**Kick-off: tracked inspection robot for substations and gas field stations**

Our inspection crews spend most of their day driving to remote stations to look at insulators, read gauges and sniff for leaks. We build our own field equipment, and we want a robot for this: a tracked inspection robot with a lifting camera mast, a methane detector and a small wind turbine that tops up the battery while it is parked. An operator drives it remotely. We will build 50 a year in our own shop and with local suppliers, and our field technicians will repair them on site. This is a premium product: reliability comes before purchase price, but money spent must show in the field.

**Where it works**
- Outdoors, in rain, dust and air up to 40 °C; IP56.
- On gravel, with slopes up to 20° and loose objects up to 75 mm high between the tracks.
- Outside classified explosion zones only.

**What it must do**
- Drive at 1 m/s, turn on the spot, and patrol for 5 hours on a charge.
- Look all round from 2.4 m above the ground, with the view height adjustable by at least 450 mm, and from 40° below level to 80° above it.
- Aim the methane detector in any direction at pipework up to 80 m away.
- Carry 2 kg of extra instruments with the camera and 1 kg with the detector.
- Stop safely by a button on the robot and by radio.

**What it must fit**
- 1.2 m gates, a trailer bed 1.7 m long and, with the mast down, a 2.6 m door.
- 250 kg in all, for our trailer ramps.
- Our 48 V charging equipment.
- Our recovery shackles, which have 19 mm pins. A dead robot must be towable.

Processes, materials and suppliers are open.

**Design reasoning**

## What the ground and the gates ask

I sum the pieces as I go, and they come to about 286 kg, over the 250 kg target, which stays in the specification. All loads below use 286 kg, or 2,806 N.

- **20° slope:** 2,806 × sin 20° = 960 N, plus 264 N of rolling drag at an assumed 10%, gives 1,224 N.
- **Turning on the spot** with 780 mm of track on the ground, tracks 630 mm apart and friction of 0.7: 0.7 × 2,806 × 0.78 / 4 = 383 N m. That is 608 N per track, or 748 N with rolling drag.

At the sprocket's 105 mm working radius, turning needs 79 N m a side. It sets the drive, not the slope.

## Layout: heavy things low, instruments apart

A narrow steel hull between the tracks holds the battery and gearmotors. An aluminium body above it holds the electronics.

| Choice | Taken | Rejected |
|---|---|---|
| Track on the ground | 780 mm, ends raised | Flat from idler to sprocket, 1,128 mm: turning then needs 107 N m |
| Battery | In the hull | On the electronics tray: raises the centre of mass by about 43 mm and makes 28 kg harder to lift out |
| Gearmotors | Right-angle, motors lengthwise | In line: the motor alone is 190 mm long, and half the hull is 189 mm wide inside |
| Mast lift | Screw in two round tubes | Air-driven tubes: need a compressor, and sink if they leak |
| Turbine | Vertical axis | Horizontal axis: needs a yaw bearing and room to swing beside the mast |

Left and right are as seen from the front. The turbine stands front right, the detector front left and the mast behind them. The rotor is 720 mm across and passes about 31 mm from the mast's collar. Its blades end 1,806 mm up. That is head height, so a fixed guard must enclose the rotor; its room beside the mast and the detector and under the camera, its weight, and the wind and the detector's view it costs have to be worked out. The mast's lower limit keeps the camera above them even when it looks straight up.

## Tracks that stay on and wheels that give

Each side has a 1 kW servo motor and a 30:1 reducer, good for 85 N m continuous. That gives 810 N a track, 1,620 N in all. Eleven teeth at 60 mm pitch and 100 rpm give 1.1 m/s.

The servo drives are set to stop at 120 N m, where the track pulls 1.14 kN. With 1.2 kN of track tension, the outer 6206 bearing sees 2.34 × 112 / 55 = 4.8 kN, against a static rating of about 11 kN.

Four twin wheels a side hang on sprung swing arms. A spring of 63 N/mm, preloaded 9 mm, gives 63 × 9 × 70 / 110 = 361 N at the wheel. The average static load is 351 N, close to that preload, and each wheel can rise 25 mm.

The idler slides on two rods against a recoil spring. Letting out one bolt from the front brings it back 40 mm for a track change.

## A mast that holds without a brake

The 80 mm tube slides 500 mm in a 100 mm tube. The lifted mass with payload is about 18 kg, or 177 N. The motor's 1.6 N m on a 4 mm lead at 35% efficiency gives 2π × 1.6 × 0.35 / 0.004 = 880 N. The Tr16x4 screw locks itself at rest: its lead angle is 5.2°, under a friction angle of 5.9° at an assumed 0.1. If tests on gravel make it creep, its motor needs a brake.

Fully out, the guides are still about 215 mm apart. With 0.05 mm of play a side, the mast leans about 0.03° each way. PTFE bands and a slit phenolic ring do the guiding, and three set screws take up the ring's wear.

## Two heads from one set of gears

Each pan and tilt axis has a stepper, a 2:1 belt and a 50:1 worm. At 40% efficiency the worm locks, so the motors rest without current.

The camera's tilt is the hardest axis: about 11.4 N m with payload, an estimate still to be tested. Its longer motor gives 0.55 × 2 × 50 × 0.4 = 22 N m at speed, or about 21 N m after the belt's loss. The axis is rated 12 N m, which puts 12 / 0.025 = 480 N along the worm, so the worm runs in angular-contact bearings. Slip rings allow endless panning.

## What the wind really gives

The rotor sweeps at most 0.72 × 0.506 = 0.364 m². At 8 m/s and 20% efficiency that is 0.5 × 1.2 × 0.364 × 512 × 0.2 = 22 W. This tops up a parked robot but can't run one. A switch shorts the generator's phases to brake it, and a resistor outside the hull takes the surplus.

## Materials and processes at 50 a year

Only the blades, 250 a year, get their own mould. The rest suits cutting, bending, welding, machining and printing.

| Pieces | Material | Process and what it asks |
|---|---|---|
| Hull | S355 side plates 6 mm; S235 sheet 2 and 3 mm | Laser, brake, weld; coated after welding |
| Frame, 23 tubes | 6063-T6, 3 mm wall | Sawn, drilled in jigs, welded |
| Shell | 5052-H32, 2 mm; deck 3 mm | Laser, brake, weld; shims fill the 2.5 mm gap to the frame |
| Sprockets | C45, 15 mm | Laser; teeth induction-hardened |
| Swing arms; axles | S355; 42CrMo4 | Milled; turned |
| Road wheels, idlers; return rollers | 6061-T6; acetal | Turned |
| Mast tubes | 6063-T6 outer, 6061-T6 inner | Drawn; honed or ground after welding |
| Head housings; covers | 6061-T6; PA12 | Milled; powder-printed |
| Camera housing | 6063-T6 | Sawn from an extrusion, which needs its own die |
| Generator case and lid | 6061-T6 | Turned |
| Blades | PA6-GF30 | Moulded; open on one side, 3 mm walls, drafted, steel sleeves under the screws |

Motors, reducers, tracks, dampers, worm sets, battery, sensors and drives are bought.

## Power, cables and stopping

A 48 V, 60 Ah battery feeds the track drives through a 100 A main fuse and a 50 A fuse each. A converter makes 24 V for the rest. The button or the radio receiver opens a safety relay, which cuts power to all seven drives and closes the track brakes. Computer and cameras stay on.

The mast's cable coils round the screw below the piston. The leads of the camera and the methane detector run through hollow tilt shafts. There are no hoses.

## Building it and getting back in

1. Weld and coat the hull; fit running gear, drives, tracks and guards.
2. Slide in the battery; bolt on the frame and electronics.
3. Lower the shell over the frame, then the mast through the deck.
4. Add the camera head, turbine and beacon, and close the covers.

The battery comes out through the hull's front door and the gearmotors through the rear one. Behind the rear door a quarter-turn lever on each motor latches its brake open for towing.

## Check against the brief

| Target | Verdict |
|---|---|
| 250 kg | **Missed:** about 286 kg. At least 36 kg, and whatever rotor guard, sensors, larger wheels and instrument mounts add, must come out, first from the steel hull; until then only ramps rated for the full weight will do |
| 1 m/s | Met: 1.1 m/s |
| Turning on the spot | To be tested: 79 of 85 N m at an assumed friction of 0.7, a thin margin |
| 20° slope | Met on paper, driving straight: 1,224 of 1,620 N. Each brake must hold 1.7 N m at its motor; to be tested. **Missed** turning on the spot there: 571 + 480 + 132 N on one track takes 124 N m, over the drives' 120; at 250 kg it would be 109, but at a friction of 0.7 the track slips first, so such turns need gentler ground. Tipping isn't shown: the centre of mass, mast up, has to be worked out |
| 75 mm objects between the tracks | **Missed:** the hull clears 110 mm, or 85 mm at full wheel travel, but beside it the swing arms' ends hang 67 mm up. Road wheels 40 mm larger across lift these to 87 mm, or 77 mm with the 10 mm grousers sunk in gravel, to be tested; the track's length, the guard posts and the front wheels' distance from the idler must follow |
| 5 hours | To be tested. Driving takes 281 N × 1.1 m/s / 0.75 = 412 W and electronics about 107 W, without the coils of brakes and contactor: 2.6 of 2.88 kWh; slopes, turns and ageing must be added |
| Camera at 2.4 m, 450 mm adjustment | Met: 2.19 to 2.69 m |
| Camera all round, −40° to 80° | **Missed** on the left: the axes give endless pan and −45° to 90°, but at −40° the line of sight meets the weather sensor's rim, so the sensor must sit lower. With the camera below about 2.3 m, the turbine's blades cross that line too at the front right; higher up they only edge into the picture |
| Methane at 80 m | To be tested; the module is rated for 100 m |
| Methane in any direction | **Missed:** blades cross a level beam over about 70° to the right, and the rear housing blocks about 50°; the tilt ends at −30° and 60° |
| 2 kg and 1 kg of extra instruments | **Missed:** neither load has a mount. Its room has to be worked out, clear of mast, blades and weather sensor and inside the gate's width. The camera's tilt takes 11.4 of 12 N m if the load's centre lies at lens height, and the other 0.6 N m carries a mount of at most 0.35 kg there; both heads are to be tested with their loads |
| 1.2 m gate | Met: about 1.06 m, from the rotor's edge to the detector in its worst pose; the rotor's guard must leave part of the other 0.14 m for steering |
| 1.7 m trailer bed | Met: 1.60 m, with a blade turned ahead of the nose; the rotor's guard may add 0.10 m at most |
| 2.6 m door | Met: 2.37 m at the worst tilt |
| IP56, 40 °C | **Missed** on paper: the stop button, both switch knobs and the dump resistor are only IP65, and the IP67 of charge socket, antennas and breather and the IP68 of cable glands and deck elbow don't cover strong jets; all need IP66 versions. Seals and heat in the closed body are to be tested |
| 48 V charging | 48 V battery and a 25 A charge socket; the charger's plug and voltage are to be tested against them |
| 19 mm shackles, towing | Met: 26 mm eyes, latching brake releases |
| Stop by button and radio | Provided; to be tested |
| Repair on site | To be tested: battery, gearmotors and tracks come off with the body in place |
| Cost | Not costed |

**Weak spots to settle or watch**
- The robot has to turn to bring the detector's blind sectors into view. Will that do for the buyer, with steep pipework aimed at from farther off? If not, the detector must go up on the mast, with a stronger tilt drive.
- The track guards hang 55 mm above the ground, and 30 mm at full wheel travel, so they can strike a kerb. How far they can rise has to be worked out with the larger wheels.
- No bumper or obstacle sensor is fitted. The operator's view is the only protection against collisions. Sensors must find people all round and trip the safety relay in time, but not at the posts of a 1.2 m gate; a braking test sets their range.
- A broken reducer cuts its track off from the brake. On a 20° slope the other brake would have to hold 3.4 N m; its size must be settled for that. The motors could give 200 N m, but the reducers are rated 120 N m, so both servo drives are limited to that. Whoever replaces a drive must set its limit again.
- The front cover's 18 screws stand up to 126 mm apart on 2 mm sheet; with 12 it would be 189 mm. I still expect the first leak there; if it comes, the cover's edges must be folded.
- Apart from the beacon, nothing is explosion-protected, so the robot must stay out of classified zones.

**Next: none of these changes is in the model below yet**
1. Settle weight, rotor guard, people sensors, road wheels and instrument mounts; release waits for all five.
2. Put the detector question to the buyer before the decks are cut.
3. Before release, change the IP65, IP67 and IP68 fittings, lower the weather sensor and work out tipping.

design.py (build123d, millimetres) builds the pieces and their assembly, and ends with product, the parts list, where each made piece names the folder of its shop programs. Its other words: bodies: what moves as one, the first standing still; joins: how the copies of a body hold; joints: a tree, each at 0 in the pose drawn; stops: copies that meet at the end of a range; loops: pins that close a linkage; couples: gears, screws, belts and cables; springs: their two ends; cables: drawn only; order: each copy with the way it comes from, and how far; show: about six seconds of the product at work; yearly: how many are made in a year; spec: the ratings, loads, sizes and flows of such a product; drives: what moves each axis; tools: tool points with their payload. Part 1 of 6:

FILE: design.py
"""Tracked inspection robot with a lifting camera mast, a methane detector and a wind turbine.

x runs across, y from the nose (0) to the tail, z up from the ground.
"""

import math
from collections import defaultdict
from contextlib import contextmanager
from functools import cache
from types import SimpleNamespace

from build123d import *


# ---------------------------------------------------------------- sizes: body
BODY_WIDTH = 800
BODY_LENGTH = 1500
SKIRT_Z = 580  # lower edge of the white panels
NOSE_Z = 960  # top of the upright front
DECK_Z = 1090
NOSE_RUN = DECK_Z - NOSE_Z  # the nose slopes at 45 degrees
HOUSING_Y = 1050  # front wall of the rear housing
HOUSING_TOP = 1550
TAIL_LEAN = 22
PANEL = 2
DECK = 3
LIP = 32  # the nose panel runs this far onto the deck's level
SHELF, SHELF_END = 4, 1255  # inside the rear housing
TUBE, TUBE_WALL, TUBE_CORNER = 30, 3, 4
BASE_Z, BASE_HIGH = 555, 50
BASE_TOP = BASE_Z + BASE_HIGH
SHELL_X = BODY_WIDTH / 2 - PANEL  # inner face of the side panels
FRAME_GAP, SHELL_HOLE = 2.5, 11  # room between the two weldments, which shims fill at the screws
FRAME_X, FRAME_Y = SHELL_X - FRAME_GAP, PANEL + FRAME_GAP  # outer faces of the frame
RAIL_X = FRAME_X - TUBE / 2
CROSS_X = FRAME_X - TUBE
RAIL_Z = DECK_Z - DECK - TUBE / 2
RAIL_FRONT = NOSE_RUN + LIP
TAIL_Y = BODY_LENGTH - PANEL
END_Y = FRAME_Y + TUBE / 2
SIDE_POST_Y = (RAIL_FRONT + TUBE / 2, 760)
HULL_CROSS_Y = (170, 800, 1290)
SHELF_FRONT = HOUSING_Y + PANEL + 2
SHELF_CROSS_Y, SHELF_SCREW_X = (SHELF_FRONT + TUBE / 2, SHELF_END - TUBE / 2), (-250, 250)
SHELF_Z = RAIL_Z + TUBE / 2 + SHELF
SKIRT_SCREW_Z, SKIRT_SCREW_Y, BEACON_SCREW_Y = 594, (60, 520, 980, 1440), (185, 235)
STRUT_LENGTH, STRUT_SCREW_S = 780, range(325, 746, 105)  # up the tail slope
NOSE_POST_Y, NOSE_POST_SCREW_Z = SKIRT_SCREW_Y[0], (720, 775)
SKIRT_SEAL, SHIM = (4, 5), (30, 17)
HANDLE_Y, HANDLE_Z, HANDLE_SPAN = 1390, 680, 110
FLOOR, FLOOR_SCREW_X = 1.5, (-300, 300)
FRONT_OPENING, FRONT_Z = (730, 302), 778
NOSE_OPENING, HATCH_OPENING, HATCH_S = (730, 120), (520, 590), 405  # the hatch's place is measured up the tail slope
COVER_LAP, COVER_FOAM, COVER_SEAL = 24, 3, 2  # a cover's gasket, free and squeezed
PANEL_FOAM, PANEL_SEAL, SEAL_BAND, SEAL_EYE = 5, 3, 6, 20  # under a sheet cover it is a narrow, soft band with an eye at each screw
GROMMET_GRIP = 0.45  # a rubber bush's wall is squeezed this much in its hole
FLANGE_RUBBER, FLANGE_SEAL = 1.5, 1.2  # a flange's gasket, free and squeezed
CONTROL_S, CONTROL_PITCH, CONTROL_HOLE = 790, 130, 22.3
ANTENNA_Y, ANTENNA_X = 1081, (-300, -120, 120)  # on the housing's roof

# ---------------------------------------------------------------- sizes: hull and running gear
HULL_X, HULL_WALL, BELLY = 195, 6, 3
HULL_SEAM, HULL_SKIN = 285, 2  # above the running gear the sides are thin sheet
HULL_FRONT, HULL_REAR, HULL_CORNER = 54, 1380, 36
GROUND_CLEARANCE, HULL_TOP = 110, BASE_Z - FLOOR
HULL_FLANGE, HULL_BOLT_X, WELD_LAND = 40, 213, 6
HULL_FLOOR = GROUND_CLEARANCE + WELD_LAND + BELLY
WELD_NUT_HOLE, WELD_NUT_PILOT = {6: 8, 10: 12.5}, {6: 0.75, 10: 1.15}  # DIN 929 by thread: the hole that centres the nut's pilot, and the pilot's height
TOW_EYE, TOW_EAR, TOW_REACH = 26, 56, 36  # a towing and lashing eye at both ends of each side plate takes a shackle's 19 mm pin
TRACK_X, TRACK_WIDTH, TRACK_BAND, GROUSER, TRACK_PITCH = 315, 150, 12, 10, 60
LUG_HIGH, LUG_X, LUG_WIDE = 22, 16, 12
TRACK_MID_Y, END_WHEEL_Y, END_WHEEL_Z, END_WHEEL_R = 720, 564, 190, 99
IDLER_Y, SPROCKET_Y = TRACK_MID_Y - END_WHEEL_Y, TRACK_MID_Y + END_WHEEL_Y
SPROCKET_TEETH, SPROCKET_THICK, TOOTH_HIGH = 11, 15, 17
WHEEL_R, TYRE, WHEEL_WIDE, WHEEL_GAP, WHEEL_HUB = 65, 5, 120, 52, 64
WHEEL_Z = GROUSER + TRACK_BAND + WHEEL_R
WHEEL_OFFSETS = (-390, -135, 135, 390)
AXLE_STUD, AXLE_COLLAR, AXLE_FLATS, AXLE_WASHER, AXLE_END = 20, (40, 10), 34, 6, 28
ROLLER_R = 55
ROLLER_Z = END_WHEEL_Z + END_WHEEL_R - ROLLER_R
ARM, ARM_ANGLE, ARM_TRAVEL = 110, 30, 14
ARM_X, ARM_WEB, ARM_BOSS, ARM_HUB = 198, 17, 28, 37
PIVOT_D, BUSH_D = 25, 30
DAMPER_ARM, DAMPER_LENGTH, DAMPER_EYE, DAMPER_D = 70, 150, 18, 24
DAMPER_PIN, DAMPER_SINK, DAMPER_BOSS, DAMPER_SPIGOT = 12, 12, 26, 18  # the pin's shoulder is sunk into its boss
SPRING_SEAT, SPRING_D, SPRING_WIRE, SPRING_COILS, SPRING_FITTED, SPRING_FREE = 18, 37, 6, 7, 85, 94  # 360 to 990 N at the wheel
BUMP_STOP = 20
# The tensioner is measured from the idler's axis toward the tail, and out from the hull's side
ROD_D, ROD_LENGTH, ROD_Y, ROD_Z, SLIDE_BUSH = 16, 250, 36, 20, (18, 20)
SLIDE_FRONT, SLIDE_REAR, SLIDE_WIDE, SLIDE_THICK, SLIDE_BOSS, SLIDE_POCKET = 48, 74, 98, 32, 60, 22
RECOIL_D, RECOIL_WIRE, RECOIL_COILS, RECOIL_FITTED, RECOIL_FREE = 36, 6, 5, 60, 72  # 1.2 kN on the idler
SEAT_THICK, DRAW_BOLT = 14, 240
JACK_FRONT, JACK_REAR, JACK_THICK, JACK_HIGH, JACK_BOLT = -68, 150, 24, 34, 17
GUARD, GUARD_TOP, GUARD_BOTTOM, GUARD_REACH, GUARD_POST = 3, 320, 55, END_WHEEL_Y + 94, 18
GUARD_POSTS = [(TRACK_MID_Y + s * y, z) for s in (-1, 1) for y, z in ((315, 205), (250, 150))]
STIFFENER, STIFFENER_DEEP, STIFFENER_Z, STIFFENER_REACH = 2, 15, (130, 230), 620  # behind the guard, inside the track's loop
DRIVE_BOLT, DRIVE_SPIGOT, DRIVE_LENGTH, DRIVE_SPAN = 35, 74, 82, 55
DRIVE_FLANGE, DRIVE_KEEPERS = 11, [(0, -50), (0, 50)]  # two screws keep the housing on while its gearmotor is off
HUB_START, HUB_END, HUB_PILOT, HUB_BOLT = DRIVE_SPAN + 16, 140, 50, 36  # from the hull's side
END_WASHER = (45, 8)  # on the drive shaft
REDUCER, REDUCER_LONG, REDUCER_INPUT, MOTOR_FACE, DRIVE_RATIO = 100, 125, 105, 80, 30
RELEASE_AT, RELEASE_BOSS, RELEASE_LEVER, RELEASE_TURN = 145, 44, 60, 90  # the brake's hand release, from the motor's face and axis
BATTERY, BATTERY_Y, BATTERY_Z, BATTERY_EAR, BATTERY_SOCKET_Z = (260, 480, 220), 640, 185, (200, 24, 3), 150
RUNNER, RUNNER_WALL, RUNNER_X, BATTERY_STOP, BUFFER, BUFFER_SQUEEZE = 20, 2, 100, 240, (18, 6), 0.5
BULKHEAD, BULKHEAD_Y, BULKHEAD_TOP, BULKHEAD_FLANGE, BULKHEAD_SNIPE = 3, (0, 430), 438, 40, 8  # they stand so far behind the battery's front
BATTERY_GUIDE, GUIDE_X, GUIDE_FLARE, BATTERY_DRAW, BATTERY_LUG = (30, 2), BATTERY[0] / 2 + 1, 90, 495, 12
DOOR_OPENING, DOOR_Z = (290, 264), 312
BREATHER, BREATHER_AT = 32, (700, 490)  # in the hull's left side, sheltered under the body

# ---------------------------------------------------------------- sizes: mast
MAST_Y, MAST_D, MAST_WALL, INNER_D, INNER_WALL = 640, 100, 5, 80, 4
MAST_BOTTOM, MAST_TOP, INNER_TOP = 620, 1425, 1955
MAST_KEY, MAST_KEY_Z, MAST_KEY_SCREWS, MAST_KEY_ANGLE = (10, 4, 580), 970, (-270, -90, 90, 270), 90  # inside the outer tube
MAST_FLANGE, MAST_FLANGE_THICK, MAST_BOLT, MAST_NOTCH = 180, 10, 76, (80, 18)
LIFT_RANGE, PISTON_Z, PISTON_HIGH, PISTON_SPIGOT = (-200, 300), 890, 60, 30  # at its lowest the camera clears the blades in every pose
MAST_PLAY, GUIDE_D, GUIDE_HIGH, GUIDE_SLIT = 0.05, 94, 20, 5  # a side, on honed and ground tube; both guides are slit, so heat and damp don't jam them
PISTON_D, WEAR_BAND, WEAR_BAND_Z, WEAR_BAND_GAP = 89, (15, 1.5), (12.5, 47.5), 14  # only its two bands touch the tube
PISTON_BORE, PISTON_WELL, PISTON_WELL_Z = 26.2, 44, 28
KEY_PLAY, KEY_LAND, KEY_RELIEF = 0.1, 20, 12  # the keyway bears on a short land only, and so follows a key that isn't quite straight
SLEEVE_PLAY, WIPER = 0.3, (90, 7)
STRAP, STRAP_Z, STRAP_SCREWS, STRAP_ANGLE = (80, 16, 3), 1890, (-25, 20), 345
LEAD_D, LEAD, LEAD_LENGTH, NUT_BOLT = 16, 4, 620, 19
PISTON_CABLE_R = 29
SLEEVE_D, SLEEVE_LAP = 112, 20  # collar and base cup
LIFT_HOUSING, LIFT_BOLT, MAST_CABLE_R, MAST_CABLE_ANGLE, COIL_R, COIL_TURNS = 68, 26, 38.5, 330, 33, 6
MAST_VENT = 6  # the room under the piston breathes into the body
COUPLING_Z, COUPLING_SCREWS = -61.5, (3.5, 22.5)
BOX, BOX_Z, BOX_HIGH, BOX_WALL, BOX_PLATE, BOX_SCREW = 138, 1965, 70, 5, 6, 61
CAP_D, CAP_SKIRT, CAP_BOLT, CAP_BORE = 100, 24, 28, 30
LIFT_FLANGE, LIFT_FLANGE_WELD = 20, 3  # inside the lift tube's top
BOX_TOP = BOX_Z + BOX_PLATE + BOX_HIGH
WEATHER_REACH, WEATHER_SWEEP, WEATHER_Z = 280, 15, 2003  # the arm leans toward the tail, and keeps the sensor outside the sun shade's sweep
WEATHER_ARM, WEATHER_BOLTS, WEATHER_FOOT = (20, 30, 2), [(-28, 0), (28, -26)], 6

# ---------------------------------------------------------------- sizes: pan and tilt heads
CAMERA_HEAD = SimpleNamespace(name="Camera", azimuth=55, width=170, depth=126, frame=80, height=148, axis=114, corner=20, brow=14, cheek=8, rise=74, plate=10,
                              cradle=88, foot=124, foot_high=55, bolt=8, bolts=(35, 35), load=((0, -30), (0, 14)), load_screw=6, gland=False,
                              steppers=("Stepper", "Long stepper"), tilt=(-45, 90))
DETECTOR_HEAD = SimpleNamespace(name="Detector", azimuth=-82, width=142, depth=110, frame=74, height=136, axis=102, corner=12, brow=20, cheek=8, rise=60, plate=8,
                                cradle=80, foot=112, foot_high=45, bolt=6, bolts=(45, 18), load=((0, -20), (0, 20)), load_screw=5, gland=True,
                                steppers=("Stepper", "Stepper"), tilt=(-30, 60))
HEAD_WALL, HEAD_FLOOR, HEAD_ROOF, HEAD_GAP, COVER_WALL = 10, 8, 6, 2, 3
STOP_PIN, STOP_PIN_GRIP, STOP_R, STOP_ANGLE, STOP_GROOVE = (8, 14), 0.02, 21, 225, (9, 5)  # each cheek's pin runs in a groove that ends just past the tilt's range
TILT_SEAT, TILT_SLEEVE, TILT_SEAL = 9, 18, 3
DETECTOR_X = -305
MODULE, WHEEL_TEETH, WORM_PITCH_D, WORM_LENGTH, BACKLASH = 1, 50, 14, 24, 0.2
WORM_HELIX = math.degrees(math.atan(MODULE / WORM_PITCH_D))
GEAR_HUB, GEAR_FACE, GEAR_D, HEAD_SHAFT, WHEEL_PLAY = 8, 10, 53, 20, 0.5
HOME_R, HOME_SENSOR_R = 21, 23  # a wheel's magnet and its sensor, from the axis
WORM_CENTRE, WORM_HIGH = (MODULE * WHEEL_TEETH + WORM_PITCH_D) / 2, WHEEL_PLAY + GEAR_HUB + GEAR_FACE / 2  # the worm lies in the middle of the wheel's throat
PAN_WHEEL_Z = HEAD_FLOOR + WHEEL_PLAY
POST_GAP, POST_THICK, POST_HIGH, BELT_CENTRES, BELT_AT, BRACKET_BOLT = 19, 8, 27, 36.7, 35.5, 47
POST_BACK, POST_SCREW = 16, 22  # the posts thicken toward their screws
STEPPER_LENGTHS, ENCODER = {"Stepper": 40, "Long stepper": 60}, 10
MESH_SLOT, MESH_RECESS, MESH_SINK = (6.4, 5.4), (10.4, 9.4), 4.5  # a worm bracket slides 0.7 each way to set the backlash
PULLEY_D, BELT_BACK = (14.5, 29.8), 1.3  # 3GT, 16 and 32 teeth
BELT_POCKET, BELT_POCKET_Y = (43, 35), BELT_AT - 2.5  # clears the large pulley, and lets it slide out of mesh
LEAD_SLOT, LEAD_SLOT_AT, LEAD_RISE = (30, 7), 64, 14  # the instrument's lead leaves the tilt shaft upward, so far from its left end
LEAD_GUIDE, LEAD_GUIDE_DROP = (30, -8), 6  # under the housing's roof
PAN_HUB_DROP, PAN_HUB_BOLT, PAN_FLANGE_BOLT, PAN_SHAFT_TOP = 17, 29.5, 17, 35
PAN_SEAT = PAN_HUB_DROP + 8  # the pan shaft's flange lies this far under the housing
HEAD_BOARD, HEAD_BOARD_HOLES, HEAD_BOARD_Z, HEAD_BOARD_BOSS = (88, 60), (40, 26), 52, 4
HEAT_PLATE, HEAT_PLATE_Z, GAP_PAD = (112, 84, 1.5), 58, (16, 3)  # behind the board
CAMERA_W, CAMERA_H, CAMERA_R, CAMERA_WALL, CAMERA_END = 152, 124, 26, 3, 4
CAMERA_REAR, CAMERA_FRONT, PEDESTAL, PEDESTAL_WIDE = -120, 85, 30, 80
PEDESTAL_PLAY = 0.3  # the sleeves slide into the coated stock tube
CAMERA_Z = CAMERA_HEAD.rise + CAMERA_HEAD.plate + PEDESTAL
CAMERA_SCREWS = [(x * (CAMERA_W / 2 - 12), CAMERA_H / 2 + z * (CAMERA_H / 2 - 12)) for x in (-1, 1) for z in (-1, 1)]
SHADE, SHADE_LOW, SHADE_TOP, SHADE_SHOULDER, SHADE_Y = 1.5, 48, 134, 20, (-140, 102)
SHADE_SCREW_Z = 70
SHADE_SCREWS = [(y, SHADE_SCREW_Z) for y in (-92, -48, 55)]
LAMP, LAMP_Y, LAMP_RAIL = (80, 72, 78), 72, (-45, 108, 10)
SLED, SLED_Z, ZOOM_X, THERMAL_X, LENS_Z = 4, 28, -30, 36, 62
CAMERA_SWITCH, CAMERA_SWITCH_Y = (42, 48, 16), -66
CONDUIT_D, CONDUIT_TIES = 10, [((-42, -162, 136), (-0.2, 0.3, -1)), ((-50, -142, 76), (-0.4, 0.4, -0.8))]  # from the tilt axis: place and run of the camera's conduit
DETECTOR_W, DETECTOR_H, DETECTOR_L, DETECTOR_SADDLE = 104, 84, 116, 4

# ---------------------------------------------------------------- sizes: turbine and deck fittings
TURBINE_X, TURBINE_Y, POST_D, POST_WALL, POST_TOP = 240, 262, 95, 3, 1430
POST_FOOT, POST_FLANGE, POST_BOLT = 144, 8, (38, 45)
GENERATOR_D, GENERATOR_NECK, GENERATOR_SEAM, GENERATOR_TOP, GENERATOR_BOLT = 130, 42, 82, 126, 58
SHAFT_SHOULDER, SEAT_WASHER, HUB_D, HUB_THICK = GENERATOR_TOP + 1, 4, 138, 12
BLADES, BLADE_AZIMUTH, BLADE_DEEP, BLADE_WALL, BLADE_RIB = 5, 1, 66, 3, 2
ARM_HIGH, ARM_DEEP, ARM_ROOT, BLADE_BOLTS, BLADE_SLEEVE = 30, 28, 27, (36, 58), 10
# inner and outer rim of a blade from its upper tip down, as radius and height above the hub disc
BLADE_RIM = [((143, 208), (147, 233)), ((164, 197), (192, 228)), ((182, 178), (238, 206)), ((193, 153), (272, 171)), ((197, 124), (286, 130)),
             ((192, 92), (278, 90)), ((180, 58), (258, 56)), ((168, 22), (246, 26)), ((182, -14), (266, -6)), ((216, -48), (316, -42)),
             ((240, -90), (350, -84)), ((247, -134), (360, -134)), ((234, -178), (338, -192)), ((200, -214), (284, -238)),
             ((160, -239), (204, -264)), ((116, -251), (114, -273))]
BLADE_RIBS = (3, 5, 9, 11, 13)  # the rim stations that carry a rib
ARM_RIBS = (*[r + s * 6.5 for r in BLADE_BOLTS for s in (-1, 1)], 96, 130, 164)  # radii of the arm's cross ribs; a pair flanks each bolt's sleeve
ARM_FLARES, ARM_BLEND = ((148, -25, 70), (150, 45, 78)), 45  # under and over the arm: where its edge turns into the blade, how far, and the run
BRACE, BRACE_WIDE, BRACE_DEEP = ((108, 8), (152, -96), (256, -174)), 18, 20
BEACON_X, BEACON_Y, BEACON_Z, BEACON_BOLT, BEACON_SHEET = 466, 205, 1054, 30, 4
SNIFFER_X, SNIFFER_Y, SNIFFER_BASE = 270, 540, (116, 60, 40)
JUNCTION_X, JUNCTION_Y, JUNCTION = -128, 745, (64, 70, 92)
ELBOW_X, ELBOW_Y, ELBOW_TURN = -105, 358, 235

# ---------------------------------------------------------------- sizes: electrics, all
TRAY, TRAY_Y, TRAY_MOUNT_X, TRAY_MOUNT = (660, 540, 4), sum(HULL_CROSS_Y[1:]) / 2, 300, 20
TRAY_Z = BASE_TOP + TRAY_MOUNT + TRAY[2]
TRAY_WINDOW = (300, 50)
MAIN_BOARD, MAIN_BOARD_HOLES, MAIN_BOARD_AT, STANDOFF = (130, 90), (60, 40), (20, 890), 8
# name: length, width, height, places
TRAY_UNITS = {"Servo drive": (140, 90, 45, [(-215, 1190), (215, 1190)]), "Contactor": (60, 56, 70, [(0, 1240)]), "Drive fuses": (80, 50, 36, [(-60, 1140)]),
              "Safety relay": (70, 45, 95, [(60, 1140)]), "Computer": (190, 150, 60, [(-195, 905)]), "Converter": (150, 90, 40, [(215, 870)]),
              "Lift driver": (90, 56, 28, [(240, 985)]), "Branch fuses": (110, 50, 36, [(-235, 1085)]), "Motion relay": (70, 45, 60, [(240, 1075)]),
              "Precharge module": (60, 40, 30, [(130, 1280)])}
SHELF_UNITS = {"Wind controller": (130, 90, 50, [(235, 1140)]), "Stop receiver": (100, 50, 30, [(60, 1115)]),
               "Ethernet switch": (100, 70, 30, [(-100, 1125)]), "Router": (110, 80, 32, [(-255, 1135)])}
# on the hull's sides, placed by y and z: the fuse inside the right one, the resistor outside the left one
HULL_UNITS = {"Main fuse": (80, 36, 36, [(300, 480)]), "Dump resistor": (300, 90, 70, [(1120, 450)])}
UNITS = {**TRAY_UNITS, **SHELF_UNITS, **HULL_UNITS}
DUMP_GLAND, SADDLE_Y, SADDLE_Z = (920, 470), (470, 690, 910), 490
SHELF_WINDOW_Y = 1190
UNIT_LUG = 8
# where the keyed plugs stand on the two boards
MAIN_PLUGS = {"supply": (42, 35), "drives": (-42, 35), "safety": (-21, 35), "network": (0, 35), "lift": (21, 35), "computer": (-52, 0),
              "mast": (-38, -35), "deck head": (-11, -35), "motion": (9, -35), "gas": (27, -35), "beacon": (44, -35)}
HEAD_PLUGS = {"supply": (-18, 24), "pan": (36, -5), "tilt": (-38, 2), "home": (12, 24), "instrument": (15, -24)}
HEAD_BRIDGES = {("PAN", "A"): (19, -12), ("PAN", "B"): (19, 5), ("TILT", "A"): (-25, -17), ("TILT", "B"): (-6, -19)}  # by axis and winding
PLUG_HIGH, MAST_TERMINALS = 8, (42, 0)

# ---------------------------------------------------------------- modelling helpers
ADD, CUT, KEEP = Mode.ADD, Mode.SUBTRACT, Mode.INTERSECT
XY, YZ, XZ = Plane.XY, Plane.YZ, Plane.XZ  # their normals are +z, +x and -y
CENTRE = [(0, 0)]


def sin(degrees):
    return math.sin(math.radians(degrees))


def cos(degrees):
    return math.cos(math.radians(degrees))


def tan(degrees):
    return math.tan(math.radians(degrees))


def around(radius, count, start=0):
    return [(radius * cos(start + 360 * k / count), radius * sin(start + 360 * k / count)) for k in range(count)]


def corners(x, y, at=(0, 0)):
    return [(at[0] + i * x, at[1] + j * y) for i in (-1, 1) for j in (-1, 1)]


def oblong(x0, x1, y0, y1, r=0):
    return [(x0, y0, r), (x1, y0, r), (x1, y1, r), (x0, y1, r)]


def centred(w, h, r=0, at=(0, 0)):
    return oblong(at[0] - w / 2, at[0] + w / 2, at[1] - h / 2, at[1] + h / 2, r)


def rim_screws(size, across, up):
    """Evenly round an opening, with so many spaces across and up."""
    return [((i / across - 0.5) * (size[0] + COVER_LAP), (j / up - 0.5) * (size[1] + COVER_LAP)) for i in range(across + 1) for j in range(up + 1) if i in (0, across) or j in (0, up)]


def mirrored(half):
    """A closed outline from its right half, listed from the bottom up."""
    return [*half, *[(-x, *rest) for x, *rest in reversed(half)]]


def outline(points, plane=XY):
    """A sketch through points; a third number rounds that corner."""
    with BuildSketch(plane) as sketch:
        Polygon(*[p[:2] for p in points], align=None)
        for x, y, *r in points:
            if r and r[0]:
                fillet(sketch.vertices().sort_by_distance((x, y, 0))[0], r[0])
    return sketch.sketch


def prism(points, start, end, plane=XY, mode=ADD):
    extrude(outline(points, plane.offset(start)), end - start, dir=plane.z_dir, mode=mode)


def bosses(spots, d, start, end, plane=XY, mode=ADD):
    with BuildSketch(plane.offset(start)) as sketch:
        with Locations(*spots):
            Circle(d / 2)
    extrude(sketch.sketch, end - start, dir=plane.z_dir, mode=mode)


def holes(spots, d, start, end, plane=XY):
    bosses(spots, d, start, end, plane, CUT)


def slots(spots, length, width, start, end, plane=XY, turn=0, mode=CUT):
    with BuildSketch(plane.offset(start)) as sketch:
        with Locations(*spots):
            SlotOverall(length, width, rotation=turn)
    extrude(sketch.sketch, end - start, dir=plane.z_dir, mode=mode)


def countersinks(spots, plane, hole=4.5, rim=8.96):
    """Into the plane from its normal's side; the sizes that are preset take ISO 10642 M4."""
    with Locations(plane), Locations(*spots):
        Cone(hole / 2, rim / 2, (rim - hole) / 2, align=(Align.CENTER, Align.CENTER, Align.MAX), mode=CUT)


def hexagon(flats, start, end, mode=ADD):
    prism(around(flats / 2 / cos(30), 6), start, end, mode=mode)


def chamfered(points):
    """(radius, z) points; a third number chamfers that corner."""
    plain, section = [Vector(p[:2]) for p in points], []
    for k, (p, given) in enumerate(zip(plain, points)):
        ends = (plain[k - 1], plain[(k + 1) % len(plain)])
        section += [p + (q - p).normalized() * given[2] for q in ends] if len(given) > 2 else [p]
    return [(p.X, p.Y) for p in section]


def turned(*points, mode=ADD):
    revolve(outline(chamfered(points), XZ), Axis.Z, mode=mode)


def ring(bore, outside, start, end, edge=0.3):
    turned((bore / 2, start, edge), (outside / 2, start, edge), (outside / 2, end, edge), (bore / 2, end, edge))


def strip(points, thick, radius):
    """The section of bent sheet: one face follows points, and the metal lies to the left of it."""
    line = [Vector(p) for p in points]
    sides = [Vector(-w.Y, w.X) for w in ((b - a).normalized() for a, b in zip(line, line[1:]))]
    near, far = [], []
    for k, p in enumerate(line):
        a, b = sides[max(k - 1, 0)], sides[min(k, len(sides) - 1)]
        q, turn = p + (a + b) * (thick / (1 + a.dot(b))), a.cross(b).Z
        radii = (0, 0) if abs(turn) < 1e-9 else (radius + thick, radius) if turn > 0 else (radius, radius + thick)
        near.append((p.X, p.Y, radii[0]))
        far.append((q.X, q.Y, radii[1]))
    return near + far[::-1]


def wrap(wheels, more=0):
    """The closed line round wheels (x, y, r), which are listed anticlockwise; it starts where it meets the first."""
    leave = [math.degrees(math.atan2(b[1] - a[1], b[0] - a[0]) - math.acos((a[2] - b[2]) / math.dist(a[:2], b[:2]))) for a, b in zip(wheels, wheels[1:] + wheels[:1])]
    rim = lambda w, angle: (w[0] + (w[2] + more) * cos(angle), w[1] + (w[2] + more) * sin(angle))
    edges = []
    for k, w in enumerate(wheels):
        meet = leave[k - 1]
        edges.append(Edge.make_three_point_arc(rim(w, meet), rim(w, meet + (leave[k] - meet) % 360 / 2), rim(w, leave[k])))
        edges.append(Edge.make_line(rim(w, leave[k]), rim(wheels[(k + 1) % len(wheels)], leave[k])))
    return edges


def band(wheels, inner, outer):
    return Face(Wire(wrap(wheels, outer)), [Wire(wrap(wheels, inner))])


# ---------------------------------------------------------------- the list of pieces
PIECES = {}
S235, S355, C45 = "mild steel S235", "structural steel S355", "steel C45"
FOAM = "foam"  # closed-cell EPDM
ALU, SHEET_ALU, TUBE_ALU = "aluminium 6061-T6", "aluminium 5052-H32", "aluminium 6063-T6"
WHITE, ORANGE, BLACK, GREY, DARK, PALE = "white paint", "#f2603e paint", "black paint", "#b9bab4 paint", "#2c3538 paint", "#8d8f8c paint"
PITCH = {3: 0.5, 4: 0.7, 5: 0.8, 6: 1, 8: 1.25, 10: 1.5, 12: 1.75, 16: 2}
CLEAR = {3: 3.4, 4: 4.5, 5: 5.5, 6: 6.6, 8: 9, 10: 11, 12: 13.5, 16: 16.5}


def thread(d, start, end, pitch=None, male=False):
    return {"male": male, "d": d, "pitch": pitch or PITCH[d], "from": list(start), "to": list(end)}


def tapped(spots, d, start, end):
    return [thread(d, (x, y, start), (x, y, end)) for x, y in spots]


def made(name, material, finish, **more):
    PIECES[name] = {"folder": name.lower().replace(" ", "_"), "material": material, "finish": finish, **more}
    return cache


def bought(name, sold_as, finish=None, grams=None, **more):
    PIECES[name] = {"bought": sold_as, **({"finish": finish} if finish else {}), **({"grams": grams} if grams else {}), **more}
    return cache


# ---------------------------------------------------------------- standard parts
# A screw or stud with no locknut goes in with medium thread locker, and one that passes an outer wall with thread sealant. Fixed metal seams in the
# weather (floor, hull flanges, drive housings and end washers, mast cap and box, head feet, pan hubs, generator, deck fittings) are bedded on sealant, and
# worms and lead screw are greased. None of these films is drawn
SCREW_HEADS = {
    "Socket screw": ("ISO4762", {3: (5.5, 3), 4: (7, 4), 5: (8.5, 5), 6: (10, 6), 8: (13, 8), 10: (16, 10)}),
    "Button screw": ("ISO7380", {3: (5.7, 1.65), 4: (7.6, 2.2), 5: (9.5, 2.75), 6: (10.5, 3.3), 8: (14, 4.4)}),
    "Countersunk screw": ("ISO10642", {4: (8.96, 2.48)}),
    "Hexagon bolt": ("ISO4017", {12: (18, 7.5)}),
    "Set screw": ("ISO4026", {3: (3, 0), 4: (4, 0), 5: (5, 0)}),
}
NUTS = {
    "Locknut": ("ISO10511", {4: (7, 3.2, 5), 5: (8, 4.7, 6.2), 6: (10, 5.2, 7), 8: (13, 6.8, 9.2), 10: (16, 8.4, 11.4), 16: (24, 14.8, 19.6)}),
}
# bore, outside, width, outside of the inner ring, grams where the shop doesn't stock it
BEARINGS = {"6204": (20, 47, 14, 28.6, 110), "6203": (17, 40, 12, 24.4, 0), "6201": (12, 32, 10, 18.4, 0), "6802": (15, 24, 5, 17.9, 0),
            "6206": (30, 62, 16, 40.2, 200), "6904": (20, 37, 9, 25.4, 36), "726": (6, 19, 6, 10.2, 9)}


def journal_radius(number):
    """A k5 journal, which grips the bearing's inner ring."""
    bore = BEARINGS[number][0]
    return (bore + (0.01 if bore > 10 else 0.005)) / 2


def seat_radius(number):
    """A K7 seat, which grips the bearing's outer ring lightly."""
    return (BEARINGS[number][1] - 0.01) / 2


def screw(kind, d, length):
    bought(name := f"{kind} M{d}x{length}", f"{SCREW_HEADS[kind][0]} M{d}x{length}", "stainless steel")
    return name


def nut(kind, d):
    bought(name := f"{kind} M{d}", f"{NUTS[kind][0]} M{d}", "stainless steel")
    return name


@cache
def make_screw(kind, d, length):
    across, high = SCREW_HEADS[kind][1][d]
    r, tip = across / 2, min(0.12 * d, 0.6)
    head = {"Socket screw": [(d / 2, 0), (r, 0), (r, high, d / 12), (0, high)],
            "Button screw": [(d / 2, 0), (r, 0), (r, 0.15 * high), (0.9 * r, 0.4 * high), (0.7 * r, 0.75 * high), (0.4 * r, high), (0, high)],
            "Countersunk screw": [(d / 2, -high), (r, 0), (0, 0)]}.get(kind, [(d / 2, 0), (0, 0)])
    top = high if kind in ("Socket screw", "Button screw") else 0
    with BuildPart() as part:
        turned((0, -length), (d / 2, -length, tip), *head)
        if kind == "Hexagon bolt":
            hexagon(across, 0, high)
        else:
            hexagon((0.8 if kind == "Socket screw" else 0.5) * d, top - 0.4 * d, top, CUT)
    return part.part


@cache
def make_nut(kind, d):
    flats, high, *collar = NUTS[kind][1][d]
    with BuildPart() as part:
        hexagon(flats, 0, high)
        if collar:
            bosses(CENTRE, 0.85 * flats, high, collar[0])
        holes(CENTRE, d, 0, 2 * high)
    return part.part


@cache
def make_bearing_ring(number, which):
    bore, outside, wide, race, _ = BEARINGS[number]
    with BuildPart() as part:
        if which == "inner":
            ring(bore, race, 0, wide)
        else:
            ring(race + 0.2, outside, 0, wide)
    return part.part


def fine_nut(name, sold_as, d, pitch, grams, finish="stainless steel"):
    return bought(name, sold_as, finish, grams, threads=[thread(d, (0, 0, 0), (0, 0, 5), pitch)])


def flat_nut(flats, d, high=5):
    with BuildPart() as part:
        hexagon(flats, 0, high)
        holes(CENTRE, d, 0, high)
    return part.part


@fine_nut("Shaft nut M12", "thin self-locking nut M12x1", 12, 1, 6)
def make_shaft_nut_m12():
    return flat_nut(17, 12)


@fine_nut("Shaft nut M20", "thin bearing locknut M20x1", 20, 1, 12)
def make_shaft_nut_m20():
    return flat_nut(26, 20)


@fine_nut("Gland nut", "gland locknut M12x1.5", 12, 1.5, 2, "black plastic")
def make_gland_nut():
    return flat_nut(15, 12)


@fine_nut("Panel nut", "panel nut M22x1.5", 22, 1.5, 5, "black plastic")
def make_panel_nut():
    return flat_nut(28, 22)


@bought("Cable gland", "cable gland M12x1.5 IP68", "black plastic", 6, threads=[thread(12, (0, 0, 0), (0, 0, -11), 1.5, True)])
def make_cable_gland():
    with BuildPart() as part:
        turned((0, -11), (6, -11, 0.5), (6, 5.5), (8, 5.5), (8, 22, 2.5), (0, 22))
        hexagon(15, 0, 3.5)
        holes(CENTRE, 8.2, -11, 22)
    return part.part


@bought("Breather", "membrane vent M32x1.5 IP67, 16 L/min at 12 mbar", "black plastic", 20, threads=[thread(BREATHER, (0, 0, 0), (0, 0, -11), 1.5, True)])
def make_breather():
    r = BREATHER / 2
    with BuildPart() as part:
        turned((0, 8), (r - 3, 8), (r - 3, -11), (r, -11, 0.8), (r, 0), (r + 4, 0), (r + 4, 16, 2), (0, 16))
    return part.part


@fine_nut("Breather nut", "gland locknut M32x1.5", BREATHER, 1.5, 5, "black plastic")
def make_breather_nut():
    return flat_nut(41, BREATHER)


def weld_nut(flats, d, high):
    """As welded: the projections have melted down, and the pilot stands in the sheet's hole."""
    pilot = WELD_NUT_PILOT[d]
    with BuildPart() as part:
        hexagon(flats, 0, high)
        bosses(CENTRE, WELD_NUT_HOLE[d] - 0.1, -pilot, 0)
        holes(CENTRE, d, -pilot, high)
    return part.part


@bought("Weld nut", "hexagon weld nut DIN 929 M10", BLACK, 9, material="mild steel S235", threads=tapped(CENTRE, 10, 0, 8))
def make_weld_nut():
    return weld_nut(17, 10, 8)


@bought("Weld nut M6", "hexagon weld nut DIN 929 M6", BLACK, 3, material="mild steel S235", threads=tapped(CENTRE, 6, 0, 5))
def make_weld_nut_m6():
    return weld_nut(11, 6, 5)


@bought("Clinch nut", "CLINCH M5")
def make_clinch_nut():
    with BuildPart() as part:
        turned((2.5, -0.9), (3.2, -0.9), (3.2, 0), (4.35, 0), (4.35, 2), (2.5, 2))
    return part.part


@bought("Threaded insert", "INSERT M3x4")
def make_threaded_insert():
    with BuildPart() as part:
        ring(3, 4, -4, 0, 0.1)
    return part.part


def shoulder_screw(d, shoulder, length, head):
    """The shoulder seats at z = 0, and so holds the gasket under the cover at its squeeze."""
    with BuildPart() as part:
        turned((0, -6), (d / 2, -6, 0.4), (d / 2, 0), (shoulder / 2, 0), (shoulder / 2, length), (head / 2, length), (head / 2, length + 2.5, 0.8), (0, length + 2.5))
        hexagon(3, length, length + 2.5, CUT)
    return part.part


@bought("Cover screw M5", "low-head shoulder screw 8 x 5, M5", "stainless steel", 4, threads=[thread(5, (0, 0, 0), (0, 0, -6), male=True)])
def make_cover_screw_m5():
    return shoulder_screw(5, 8, PANEL + PANEL_SEAL, 12)


@bought("Cover screw M4", "low-head shoulder screw 5.5 x 6, M4", "stainless steel", 3, threads=[thread(4, (0, 0, 0), (0, 0, -6), male=True)])
def make_cover_screw_m4():
    return shoulder_screw(4, 5.5, CAMERA_END + COVER_SEAL, 8.5)


def washer(bore, outside, thick):
    with BuildPart() as part:
        ring(bore, outside, 0, thick, 0.1)
    return part.part


@bought("Washer M8", "ISO7089 M8", "stainless steel")
def make_washer_m8():
    return washer(8.4, 16, 1.6)


@bought("Washer M10", "ISO7089 M10", "stainless steel")
def make_washer_m10():
    return washer(10.5, 20, 2)


@bought("Wide washer M6", "wide washer ISO 7093 M6", "stainless steel", 3)
def make_wide_washer_m6():
    return washer(6.4, 18, 1.6)


def lip_seal(shaft, outside, wide):
    with BuildPart() as part:
        turned((shaft / 2, 0), (shaft / 2 + 1, 0), (shaft / 2 + 1.5, wide - 1.5), (outside / 2 - 1.2, wide - 1.5), (outside / 2 - 1.2, 0),
               (outside / 2, 0, 0.3), (outside / 2, wide), (shaft / 2 + 0.4, wide), (shaft / 2, wide / 2))
    return part.part


@bought("Magnet", "MAGNET 4x2")
def make_magnet():
    with BuildPart() as part:
        bosses(CENTRE, 4, 0, 2)
    return part.part


# ---------------------------------------------------------------- hull
def arm_station(offset):
    """Pivot, damper eye and wheel of a swing arm as (y, z); the front arms lead and the rear ones trail."""
    way, y = math.copysign(1, offset), TRACK_MID_Y + offset
    along = lambda s: (y - way * (ARM - s) * cos(ARM_ANGLE), WHEEL_Z + (ARM - s) * sin(ARM_ANGLE))
    return along(0), along(DAMPER_ARM), along(ARM)


ARM_STATIONS = [arm_station(offset) for offset in WHEEL_OFFSETS]
DAMPER_TOPS = [(y, z + DAMPER_LENGTH) for _, (y, z), _ in ARM_STATIONS]
DOOR_FACES = [Plane((0, HULL_FRONT + WELD_LAND, DOOR_Z), (1, 0, 0), (0, -1, 0)), Plane((0, HULL_REAR - WELD_LAND, DOOR_Z), (1, 0, 0), (0, 1, 0))]
DOOR_SCREWS, DOOR_SILL = rim_screws(DOOR_OPENING, 3, 3), HULL_FRONT + WELD_LAND + BELLY
JACK_SCREWS = [(IDLER_Y + y, END_WHEEL_Z + z) for y in (JACK_FRONT - JACK_THICK / 2, JACK_REAR + JACK_THICK / 2) for z in (-JACK_BOLT, JACK_BOLT)]
HULL_INSIDE = HULL_X - HULL_WALL


def unit_feet(units):
    return [(x + s * (length / 2 + UNIT_LUG), y) for length, _, _, places in units.values() for x, y in places for s in (-1, 1)]


def hull_profile(inset):
    front, rear, bottom = HULL_FRONT + inset, HULL_REAR - inset, GROUND_CLEARANCE + inset
    return [(front, HULL_TOP), (front, bottom + HULL_CORNER), (front + HULL_CORNER, bottom), (rear - HULL_CORNER, bottom), (rear, bottom + HULL_CORNER), (rear, HULL_TOP)]


@made("Hull side plate", S355, BLACK)
def make_hull_side_plate():
    through, under, tip = (0, HULL_WALL, YZ), HULL_SEAM - TOW_EAR, TOW_REACH + TOW_EAR / 2
    ear = lambda y, way: [(y, under, 10), (y + way * tip, under, 25), (y + way * tip, HULL_SEAM, 25)]
    with BuildPart() as part:
        prism([*ear(HULL_FRONT, -1)[::-1], *hull_profile(0)[1:-1], *ear(HULL_REAR, 1)], *through)
        holes([(y, under + TOW_EAR / 2) for y in (HULL_FRONT - TOW_REACH, HULL_REAR + TOW_REACH)], TOW_EYE, *through)
        holes([pivot for pivot, _, _ in ARM_STATIONS] + [(TRACK_MID_Y, ROLLER_Z)], CLEAR[16], *through)
        holes(DAMPER_TOPS, DAMPER_SPIGOT + 0.3, *through)
        holes(GUARD_POSTS, 12.3, *through)
        holes([(SPROCKET_Y, END_WHEEL_Z)], DRIVE_SPIGOT + 0.4, *through)
        holes(corners(DRIVE_BOLT, DRIVE_BOLT, (SPROCKET_Y, END_WHEEL_Z)), CLEAR[8], *through)
        holes([(SPROCKET_Y + y, END_WHEEL_Z + z) for y, z in DRIVE_KEEPERS], 5, *through)
        holes(JACK_SCREWS, WELD_NUT_HOLE[10], *through)
    return part.part


def hull_side(side, unit):
    section = strip([(HULL_X + HULL_FLANGE, HULL_TOP), (HULL_INSIDE, HULL_TOP), (HULL_INSIDE, HULL_SEAM)], HULL_SKIN, 2)
    prism([(side * x, z, r) for x, z, r in section][::side], -HULL_REAR, -HULL_FRONT, XZ)
    holes([(side * HULL_BOLT_X, y) for y in HULL_CROSS_Y], CLEAR[10], HULL_TOP - HULL_SKIN, HULL_TOP)
    holes(unit_feet({unit: HULL_UNITS[unit]}), CLEAR[4], -HULL_X, HULL_X, YZ)


@made("Right hull side", S235, BLACK)
def make_right_hull_side():
    with BuildPart() as part:
        hull_side(1, "Main fuse")
    return part.part


@made("Left hull side", S235, BLACK)
def make_left_hull_side():
    with BuildPart() as part:
        hull_side(-1, "Dump resistor")
        holes([DUMP_GLAND], 12.3, -HULL_X, 0, YZ)
        holes([BREATHER_AT], BREATHER + 0.5, -HULL_X, 0, YZ)
    return part.part


@made("Belly plate", S235, BLACK)
def make_belly_plate():
    with BuildPart() as part:
        prism(strip(hull_profile(WELD_LAND), BELLY, 3), HULL_WALL - HULL_X, HULL_X - HULL_WALL, YZ)
        for face in DOOR_FACES:  # the battery slides out at the front, and the gearmotors come out at the rear
            opening(DOOR_OPENING, DOOR_SCREWS, face, BELLY)
    return part.part


@made("Damper boss", S355, BLACK)
def make_damper_boss():
    top, r = ARM_X + ARM_BOSS - HULL_X, DAMPER_BOSS / 2
    with BuildPart() as part:
        turned((0, -HULL_WALL), (DAMPER_SPIGOT / 2, -HULL_WALL, 0.5), (DAMPER_SPIGOT / 2, 0), (r, 0), (r, top, 0.5), (DAMPER_PIN / 2, top, 0.3), (DAMPER_PIN / 2, top - DAMPER_SINK),
               (5, top - DAMPER_SINK), (5, top - DAMPER_SINK - 21), (0, top - DAMPER_SINK - 21))
    return part.part


@made("Guard post", S235, BLACK)
def make_guard_post():
    top, r = BODY_WIDTH / 2 - GUARD - HULL_X, GUARD_POST / 2
    with BuildPart() as part:
        turned((0, -4), (6, -4, 0.5), (6, 0), (r, 0), (r, top, 0.5), (4, top, 0.5), (4, top - 20), (0, top - 20))
    return part.part


GUARD_HOLES, GUARD_PAINT = [(y - TRACK_MID_Y, z) for y, z in GUARD_POSTS], "#3d4f55 paint"


@made("Track guard", SHEET_ALU, GUARD_PAINT)
def make_track_guard():
    """Its ends follow the track's ramps, 20 or more inside the grousers."""
    heel, ramp = WHEEL_OFFSETS[-1] + 95, 21
    half = [(heel, GUARD_BOTTOM, 40), (GUARD_REACH, GUARD_BOTTOM + (GUARD_REACH - heel) * tan(ramp), 100), (GUARD_REACH, 235, 40), (GUARD_REACH - 140, GUARD_TOP, 60)]
    with BuildPart() as part:
        prism(mirrored(half), -GUARD / 2, GUARD / 2, YZ)
        holes(GUARD_HOLES, CLEAR[8], -GUARD, GUARD, YZ)
    return part.part


@made("Guard stiffener", SHEET_ALU, GUARD_PAINT)
def make_guard_stiffener():  # stitch-welded to the guard as a box with open ends
    (low, high), face, back = STIFFENER_Z, -GUARD / 2, -GUARD / 2 - STIFFENER_DEEP
    with BuildPart() as part:
        prism(strip([(face, high), (back, high), (back, low), (face, low)], STIFFENER, 2), -STIFFENER_REACH, STIFFENER_REACH, XZ)
        holes(GUARD_HOLES, GUARD_POST + 3, back, face, YZ)
    return part.part


# ---------------------------------------------------------------- suspension and wheels, all
@made("Swing arm", S355, "zinc steel", threads=[thread(AXLE_STUD, (ARM, 0, 0), (ARM, 0, ARM_WEB), 1.5)])
def make_swing_arm():
    with BuildPart() as part:
        extrude(Face(Wire(wrap([(0, 0, 21), (ARM, 0, AXLE_COLLAR[0] / 2)]))), ARM_WEB, dir=(0, 0, 1))
        bosses(CENTRE, 42, ARM_WEB, ARM_HUB)
        bosses([(DAMPER_ARM, 0)], DAMPER_BOSS, ARM_WEB, ARM_BOSS)
        holes(CENTRE, BUSH_D, 0, ARM_HUB)
        holes([(DAMPER_ARM, 0)], 10, 0, ARM_BOSS)
        holes([(DAMPER_ARM, 0)], DAMPER_PIN, ARM_BOSS - DAMPER_SINK, ARM_BOSS)
        holes([(ARM, 0)], AXLE_STUD, 0, ARM_WEB)
    return part.part


@bought("Pivot bush", "flanged oil-filled bronze bush 25 x 30 r6 x 40", "bronze", 70)
def make_pivot_bush():
    with BuildPart() as part:
        turned((PIVOT_D / 2, -2.8, 0.5), (19, -2.8), (19, 0), (BUSH_D / 2 + 0.02, 0), (BUSH_D / 2 + 0.02, ARM_HUB + 0.2, 0.5), (PIVOT_D / 2, ARM_HUB + 0.2, 0.3))
    return part.part


@made("Pivot pin", "alloy steel 42CrMo4", "zinc steel")
def make_pivot_pin():
    r, neck = PIVOT_D / 2 - 0.03, ARM_X - HULL_X + ARM_HUB + 0.5
    with BuildPart() as part:
        turned((0, -27), (8, -27, 1.2), (8, 0), (r, 0, 0.5), (r, neck), (17, neck), (17, neck + 7, 0.5), (0, neck + 7))
        prism(centred(40, 30), -27, neck + 7, mode=KEEP)  # spanner flats
    return part.part


def stub_axle(start, *root):
    """z = 0 is its shoulder, which lies start from the robot's middle; root is its section up to the 28 mm body."""
    seat = TRACK_X - WHEEL_HUB / 2 - start
    end = seat + WHEEL_HUB - 0.5
    turned(*root, (14, seat, 0.5), (10, seat), (10, end, 0.5), (6.5, end), (6.5, end + 3.5), (8, end + 5), (8, end + AXLE_END, 1.2), (0, end + AXLE_END))

def collar_axle(start, stud):
    """Drawn up with 250 N m on its flats, the collar stays shut under 430 N m of bending."""
    r, (across, high) = AXLE_STUD / 2, AXLE_COLLAR
    with BuildPart() as part:
        stub_axle(start, (0, -stud), (r, -stud, 1.2), (r, -3.7), (r - 1.1, -2.6), (r - 1.1, 0), (across / 2, 0, 0.5), (across / 2, high, 1), (16, high), (14, high + 2))
        prism(centred(2 * across, AXLE_FLATS), -stud, TRACK_X, mode=KEEP)
    return part.part


@made("Wheel axle", "alloy steel 42CrMo4", "zinc steel", threads=[thread(AXLE_STUD, (0, 0, -3), (0, 0, -17), 1.5, True)])
def make_wheel_axle():
    return collar_axle(ARM_X + ARM_WEB, 17)


@made("Idler axle", "alloy steel 42CrMo4", "zinc steel", threads=[thread(AXLE_STUD, (0, 0, -3), (0, 0, -25), 1.5, True)])
def make_idler_axle():
    return collar_axle(HULL_X + SLIDE_BOSS, 25)


@made("Roller axle", "alloy steel 42CrMo4", "zinc steel")
def make_roller_axle():
    with BuildPart() as part:
        stub_axle(HULL_X, (0, -27), (8, -27, 1.2), (8, 0), (14, 0, 0.5))
        holes([(0, 70)], 8.5, -14, 14, YZ)  # a tommy bar holds it against its nut
    return part.part


def twin_wheel(r, rim, tight=0.015):
    """Two dished treads either side of the track's guide lugs, on a hub for two pressed 6204 bearings."""
    hub, seat, bore = WHEEL_HUB / 2, WHEEL_HUB / 2 - BEARINGS["6204"][2], (BEARINGS["6204"][1] - tight) / 2
    half = [(30, WHEEL_GAP / 2), (r, WHEEL_GAP / 2, 1), (r, WHEEL_WIDE / 2, 1), (r - rim, WHEEL_WIDE / 2, 0.5), (r - rim, hub, 3), (bore, hub, 0.5), (bore, seat), (20.5, seat)]
    with BuildPart() as part:
        turned(*half, *[(x, -z, *edge) for x, z, *edge in reversed(half)])
    return part.part


@made("Road wheel", ALU, "black anodised aluminium")
def make_road_wheel():
    return twin_wheel(WHEEL_R - TYRE, 5)


@made("Idler", ALU, "black anodised aluminium")
def make_idler():
    return twin_wheel(END_WHEEL_R, 6)


@made("Return roller", "acetal (POM)", "black plastic")
def make_return_roller():
    return twin_wheel(ROLLER_R, 10, 0.08)


@made("Tyre", "rubber NR", "black rubber")
def make_tyre():
    with BuildPart() as part:
        bosses(CENTRE, 2 * WHEEL_R, -16, 16)
        holes(CENTRE, 2 * (WHEEL_R - TYRE), -16, 16)
    return part.part


def spacer(bore, outside, length):
    with BuildPart() as part:
        ring(bore, outside, 0, length)
    return part.part


@made("Wheel spacer", "free-cutting steel 11SMnPb30", "zinc steel")
def make_wheel_spacer():
    return spacer(20.2, 26, WHEEL_HUB - 2 * BEARINGS["6204"][2])


@made("Axle washer", C45, "zinc steel")
def make_axle_washer():  # leads the nut's clamp onto the face of the bearing's inner ring
    return spacer(16.2, 27, AXLE_WASHER)


def damper_length(swing):
    eye = lambda angle: Vector(DAMPER_ARM * cos(angle), -DAMPER_ARM * sin(angle))
    return (eye(ARM_ANGLE) + Vector(0, DAMPER_LENGTH) - eye(ARM_ANGLE - swing)).length


DAMPER_STROKE = DAMPER_LENGTH - damper_length(ARM_TRAVEL)
DAMPER_SWING = math.degrees(math.asin(DAMPER_ARM * (cos(ARM_ANGLE - ARM_TRAVEL) - cos(ARM_ANGLE)) / damper_length(ARM_TRAVEL)))
DAMPER_MOUTH = SPRING_SEAT + BUMP_STOP + DAMPER_STROKE
DAMPER = "hydraulic damper, 150 mm between eyes, with bump stop"


def damper_eye(z):
    """Collar and spring pass over it."""
    bosses([(0, z)], 20, -6.5, 6.5, YZ)
    bosses([(0, z)], 15, 0.2 - DAMPER_EYE / 2, DAMPER_EYE / 2 - 0.2, YZ)
    holes([(0, z)], DAMPER_PIN + 0.05, -DAMPER_EYE, DAMPER_EYE, YZ)


@bought("Damper cylinder", DAMPER, "black anodised aluminium", 130, threads=[thread(DAMPER_D, (0, 0, 90), (0, 0, DAMPER_LENGTH - 14), 1.5, True)])
def make_damper_cylinder():
    with BuildPart() as part:
        turned((4.05, DAMPER_MOUTH), (DAMPER_D / 2, DAMPER_MOUTH, 0.5), (DAMPER_D / 2, DAMPER_LENGTH - 14, 1), (6, DAMPER_LENGTH - 14), (6, DAMPER_LENGTH - 7),
               (0, DAMPER_LENGTH - 7), (0, 120), (4.05, 120))
        damper_eye(DAMPER_LENGTH)
    return part.part


@bought("Damper rod", DAMPER, "chrome", 70)
def make_damper_rod():
    with BuildPart() as part:
        turned((0, 7), (6, 7), (6, SPRING_SEAT - 4), (SPRING_D / 2, SPRING_SEAT - 4), (SPRING_D / 2, SPRING_SEAT), (4, SPRING_SEAT), (4, 100), (0, 100))
        damper_eye(0)
    return part.part


@bought("Bump stop", DAMPER, "black rubber", 6, material="rubber")
def make_bump_stop():
    return spacer(8, 20, BUMP_STOP)


@bought("Spring collar", "spring preload collar M24x1.5", "red anodised aluminium", 12, threads=[thread(DAMPER_D, (0, 0, 0), (0, 0, 8), 1.5)])
def make_spring_collar():
    return spacer(DAMPER_D, SPRING_D, 8)


@made("Suspension spring", "spring steel", "red paint")
def make_suspension_spring():
    with BuildPart() as part:
        bosses(CENTRE, SPRING_D, 0, SPRING_FITTED)
        holes(CENTRE, SPRING_D - 2 * SPRING_WIRE, 0, SPRING_FITTED)
    return part.part


@bought("Shoulder screw", "shoulder screw ISO 7379 12 x 30, M10", "blackened steel", 50, threads=[thread(10, (0, 0, 0), (0, 0, -16), male=True)])
def make_shoulder_screw():
    r, length = DAMPER_PIN / 2 - 0.015, DAMPER_SINK + DAMPER_EYE
    with BuildPart() as part:
        turned((0, -16), (5, -16, 0.6), (5, 0), (r, 0), (r, length), (9, length), (9, length + 9, 0.6), (0, length + 9))
        hexagon(6, length + 4, length + 9, CUT)
    return part.part


# The idler's slide runs on two rods. A bolt from the front draws the spring seat forward, and the spring keeps the track tight while the arms swing.
# Under the drive's pull the slide comes back onto the seat. With the bolt let out, it comes back 40 and frees 77 of the track's loop.
RODS, DRAW_AXIS = [(-ROD_Y, ROD_Z), (ROD_Y, ROD_Z)], [(0, ROD_Z)]
SLIDE_FACES = (ROD_Z - SLIDE_THICK / 2, ROD_Z + SLIDE_THICK / 2)
SEAT_AT = SLIDE_POCKET + RECOIL_FITTED
RECOIL = SEAT_AT - SLIDE_REAR


@made("Idler slide", "aluminium 7075-T6", "black anodised aluminium", threads=[thread(AXLE_STUD, (0, 0, SLIDE_BOSS), (0, 0, SLIDE_BOSS - 27), 1.5)])
def make_idler_slide():
    side, fork = SLIDE_WIDE / 2, RECOIL_D / 2 + 5.5
    half = [(-SLIDE_FRONT, side, 3), (SLIDE_REAR, side, 3), (SLIDE_REAR, fork, 1), (SLIDE_POCKET, fork, 5.5)]
    with BuildPart() as part:
        prism([*[(x, -y, r) for x, y, r in half], *half[::-1]], *SLIDE_FACES)
        bosses(CENTRE, AXLE_COLLAR[0] + 2, SLIDE_FACES[1], SLIDE_BOSS)
        holes(CENTRE, AXLE_STUD, SLIDE_BOSS - 29.5, SLIDE_BOSS)
        holes(RODS, SLIDE_BUSH[0], -SLIDE_FRONT, SLIDE_REAR, YZ)
        holes(DRAW_AXIS, CLEAR[12], -SLIDE_FRONT, SLIDE_POCKET, YZ)
    return part.part


@bought("Slide bush", "PTFE-lined bronze bush 16 x 18 x 20", "bronze", 8)
def make_slide_bush():
    return spacer(ROD_D + 0.04, SLIDE_BUSH[0] + 0.04, SLIDE_BUSH[1])


@bought("Slide rod", "hardened and ground stainless shaft 16 h6 x 250", "stainless steel", 395)
def make_slide_rod():
    with BuildPart() as part:
        turned((0, 0), (ROD_D / 2 - 0.005, 0, 0.8), (ROD_D / 2 - 0.005, ROD_LENGTH, 0.8), (0, ROD_LENGTH))
    return part.part


@made("Recoil spring", "spring steel", "red paint")
def make_recoil_spring():
    with BuildPart() as part:
        bosses(CENTRE, RECOIL_D, 0, RECOIL_FITTED)
        holes(CENTRE, RECOIL_D - 2 * RECOIL_WIRE, 0, RECOIL_FITTED)
    return part.part


@made("Spring seat", "aluminium 7075-T6", "black anodised aluminium")
def make_spring_seat():
    with BuildPart() as part:
        prism(oblong(-SLIDE_WIDE / 2, SLIDE_WIDE / 2, ROD_Z - RECOIL_D / 2, ROD_Z + RECOIL_D / 2, 3), 0, SEAT_THICK, YZ)
        bosses(DRAW_AXIS, RECOIL_D - 2 * RECOIL_WIRE - 1, -6, 0, YZ)  # centres the spring
        holes(DRAW_AXIS, 12, -6, SEAT_THICK, YZ)
        holes(RODS, ROD_D + 0.5, 0, SEAT_THICK, YZ)
    return part.part


@bought("Draw bolt", f"hexagon bolt DIN 933 M12 x {DRAW_BOLT} with a nylon locking strip", "stainless steel", 190, threads=[thread(12, (0, 0, -4), (0, 0, -DRAW_BOLT), male=True)])
def make_draw_bolt():
    return make_screw("Hexagon bolt", 12, DRAW_BOLT)


@made("Jack block", ALU, "black anodised aluminium")
def make_jack_block():
    with BuildPart() as part:
        prism(oblong(-SLIDE_WIDE / 2, SLIDE_WIDE / 2, 0, JACK_HIGH, 2), 0, JACK_THICK, YZ)
        holes(RODS, ROD_D + 0.02, 0, (ROD_LENGTH + 1 - JACK_REAR + JACK_FRONT) / 2, YZ)
        holes(DRAW_AXIS, CLEAR[12], 0, JACK_THICK, YZ)
        holes([(JACK_THICK / 2, y) for y in (-JACK_BOLT, JACK_BOLT)], CLEAR[10], 0, JACK_HIGH)
    return part.part
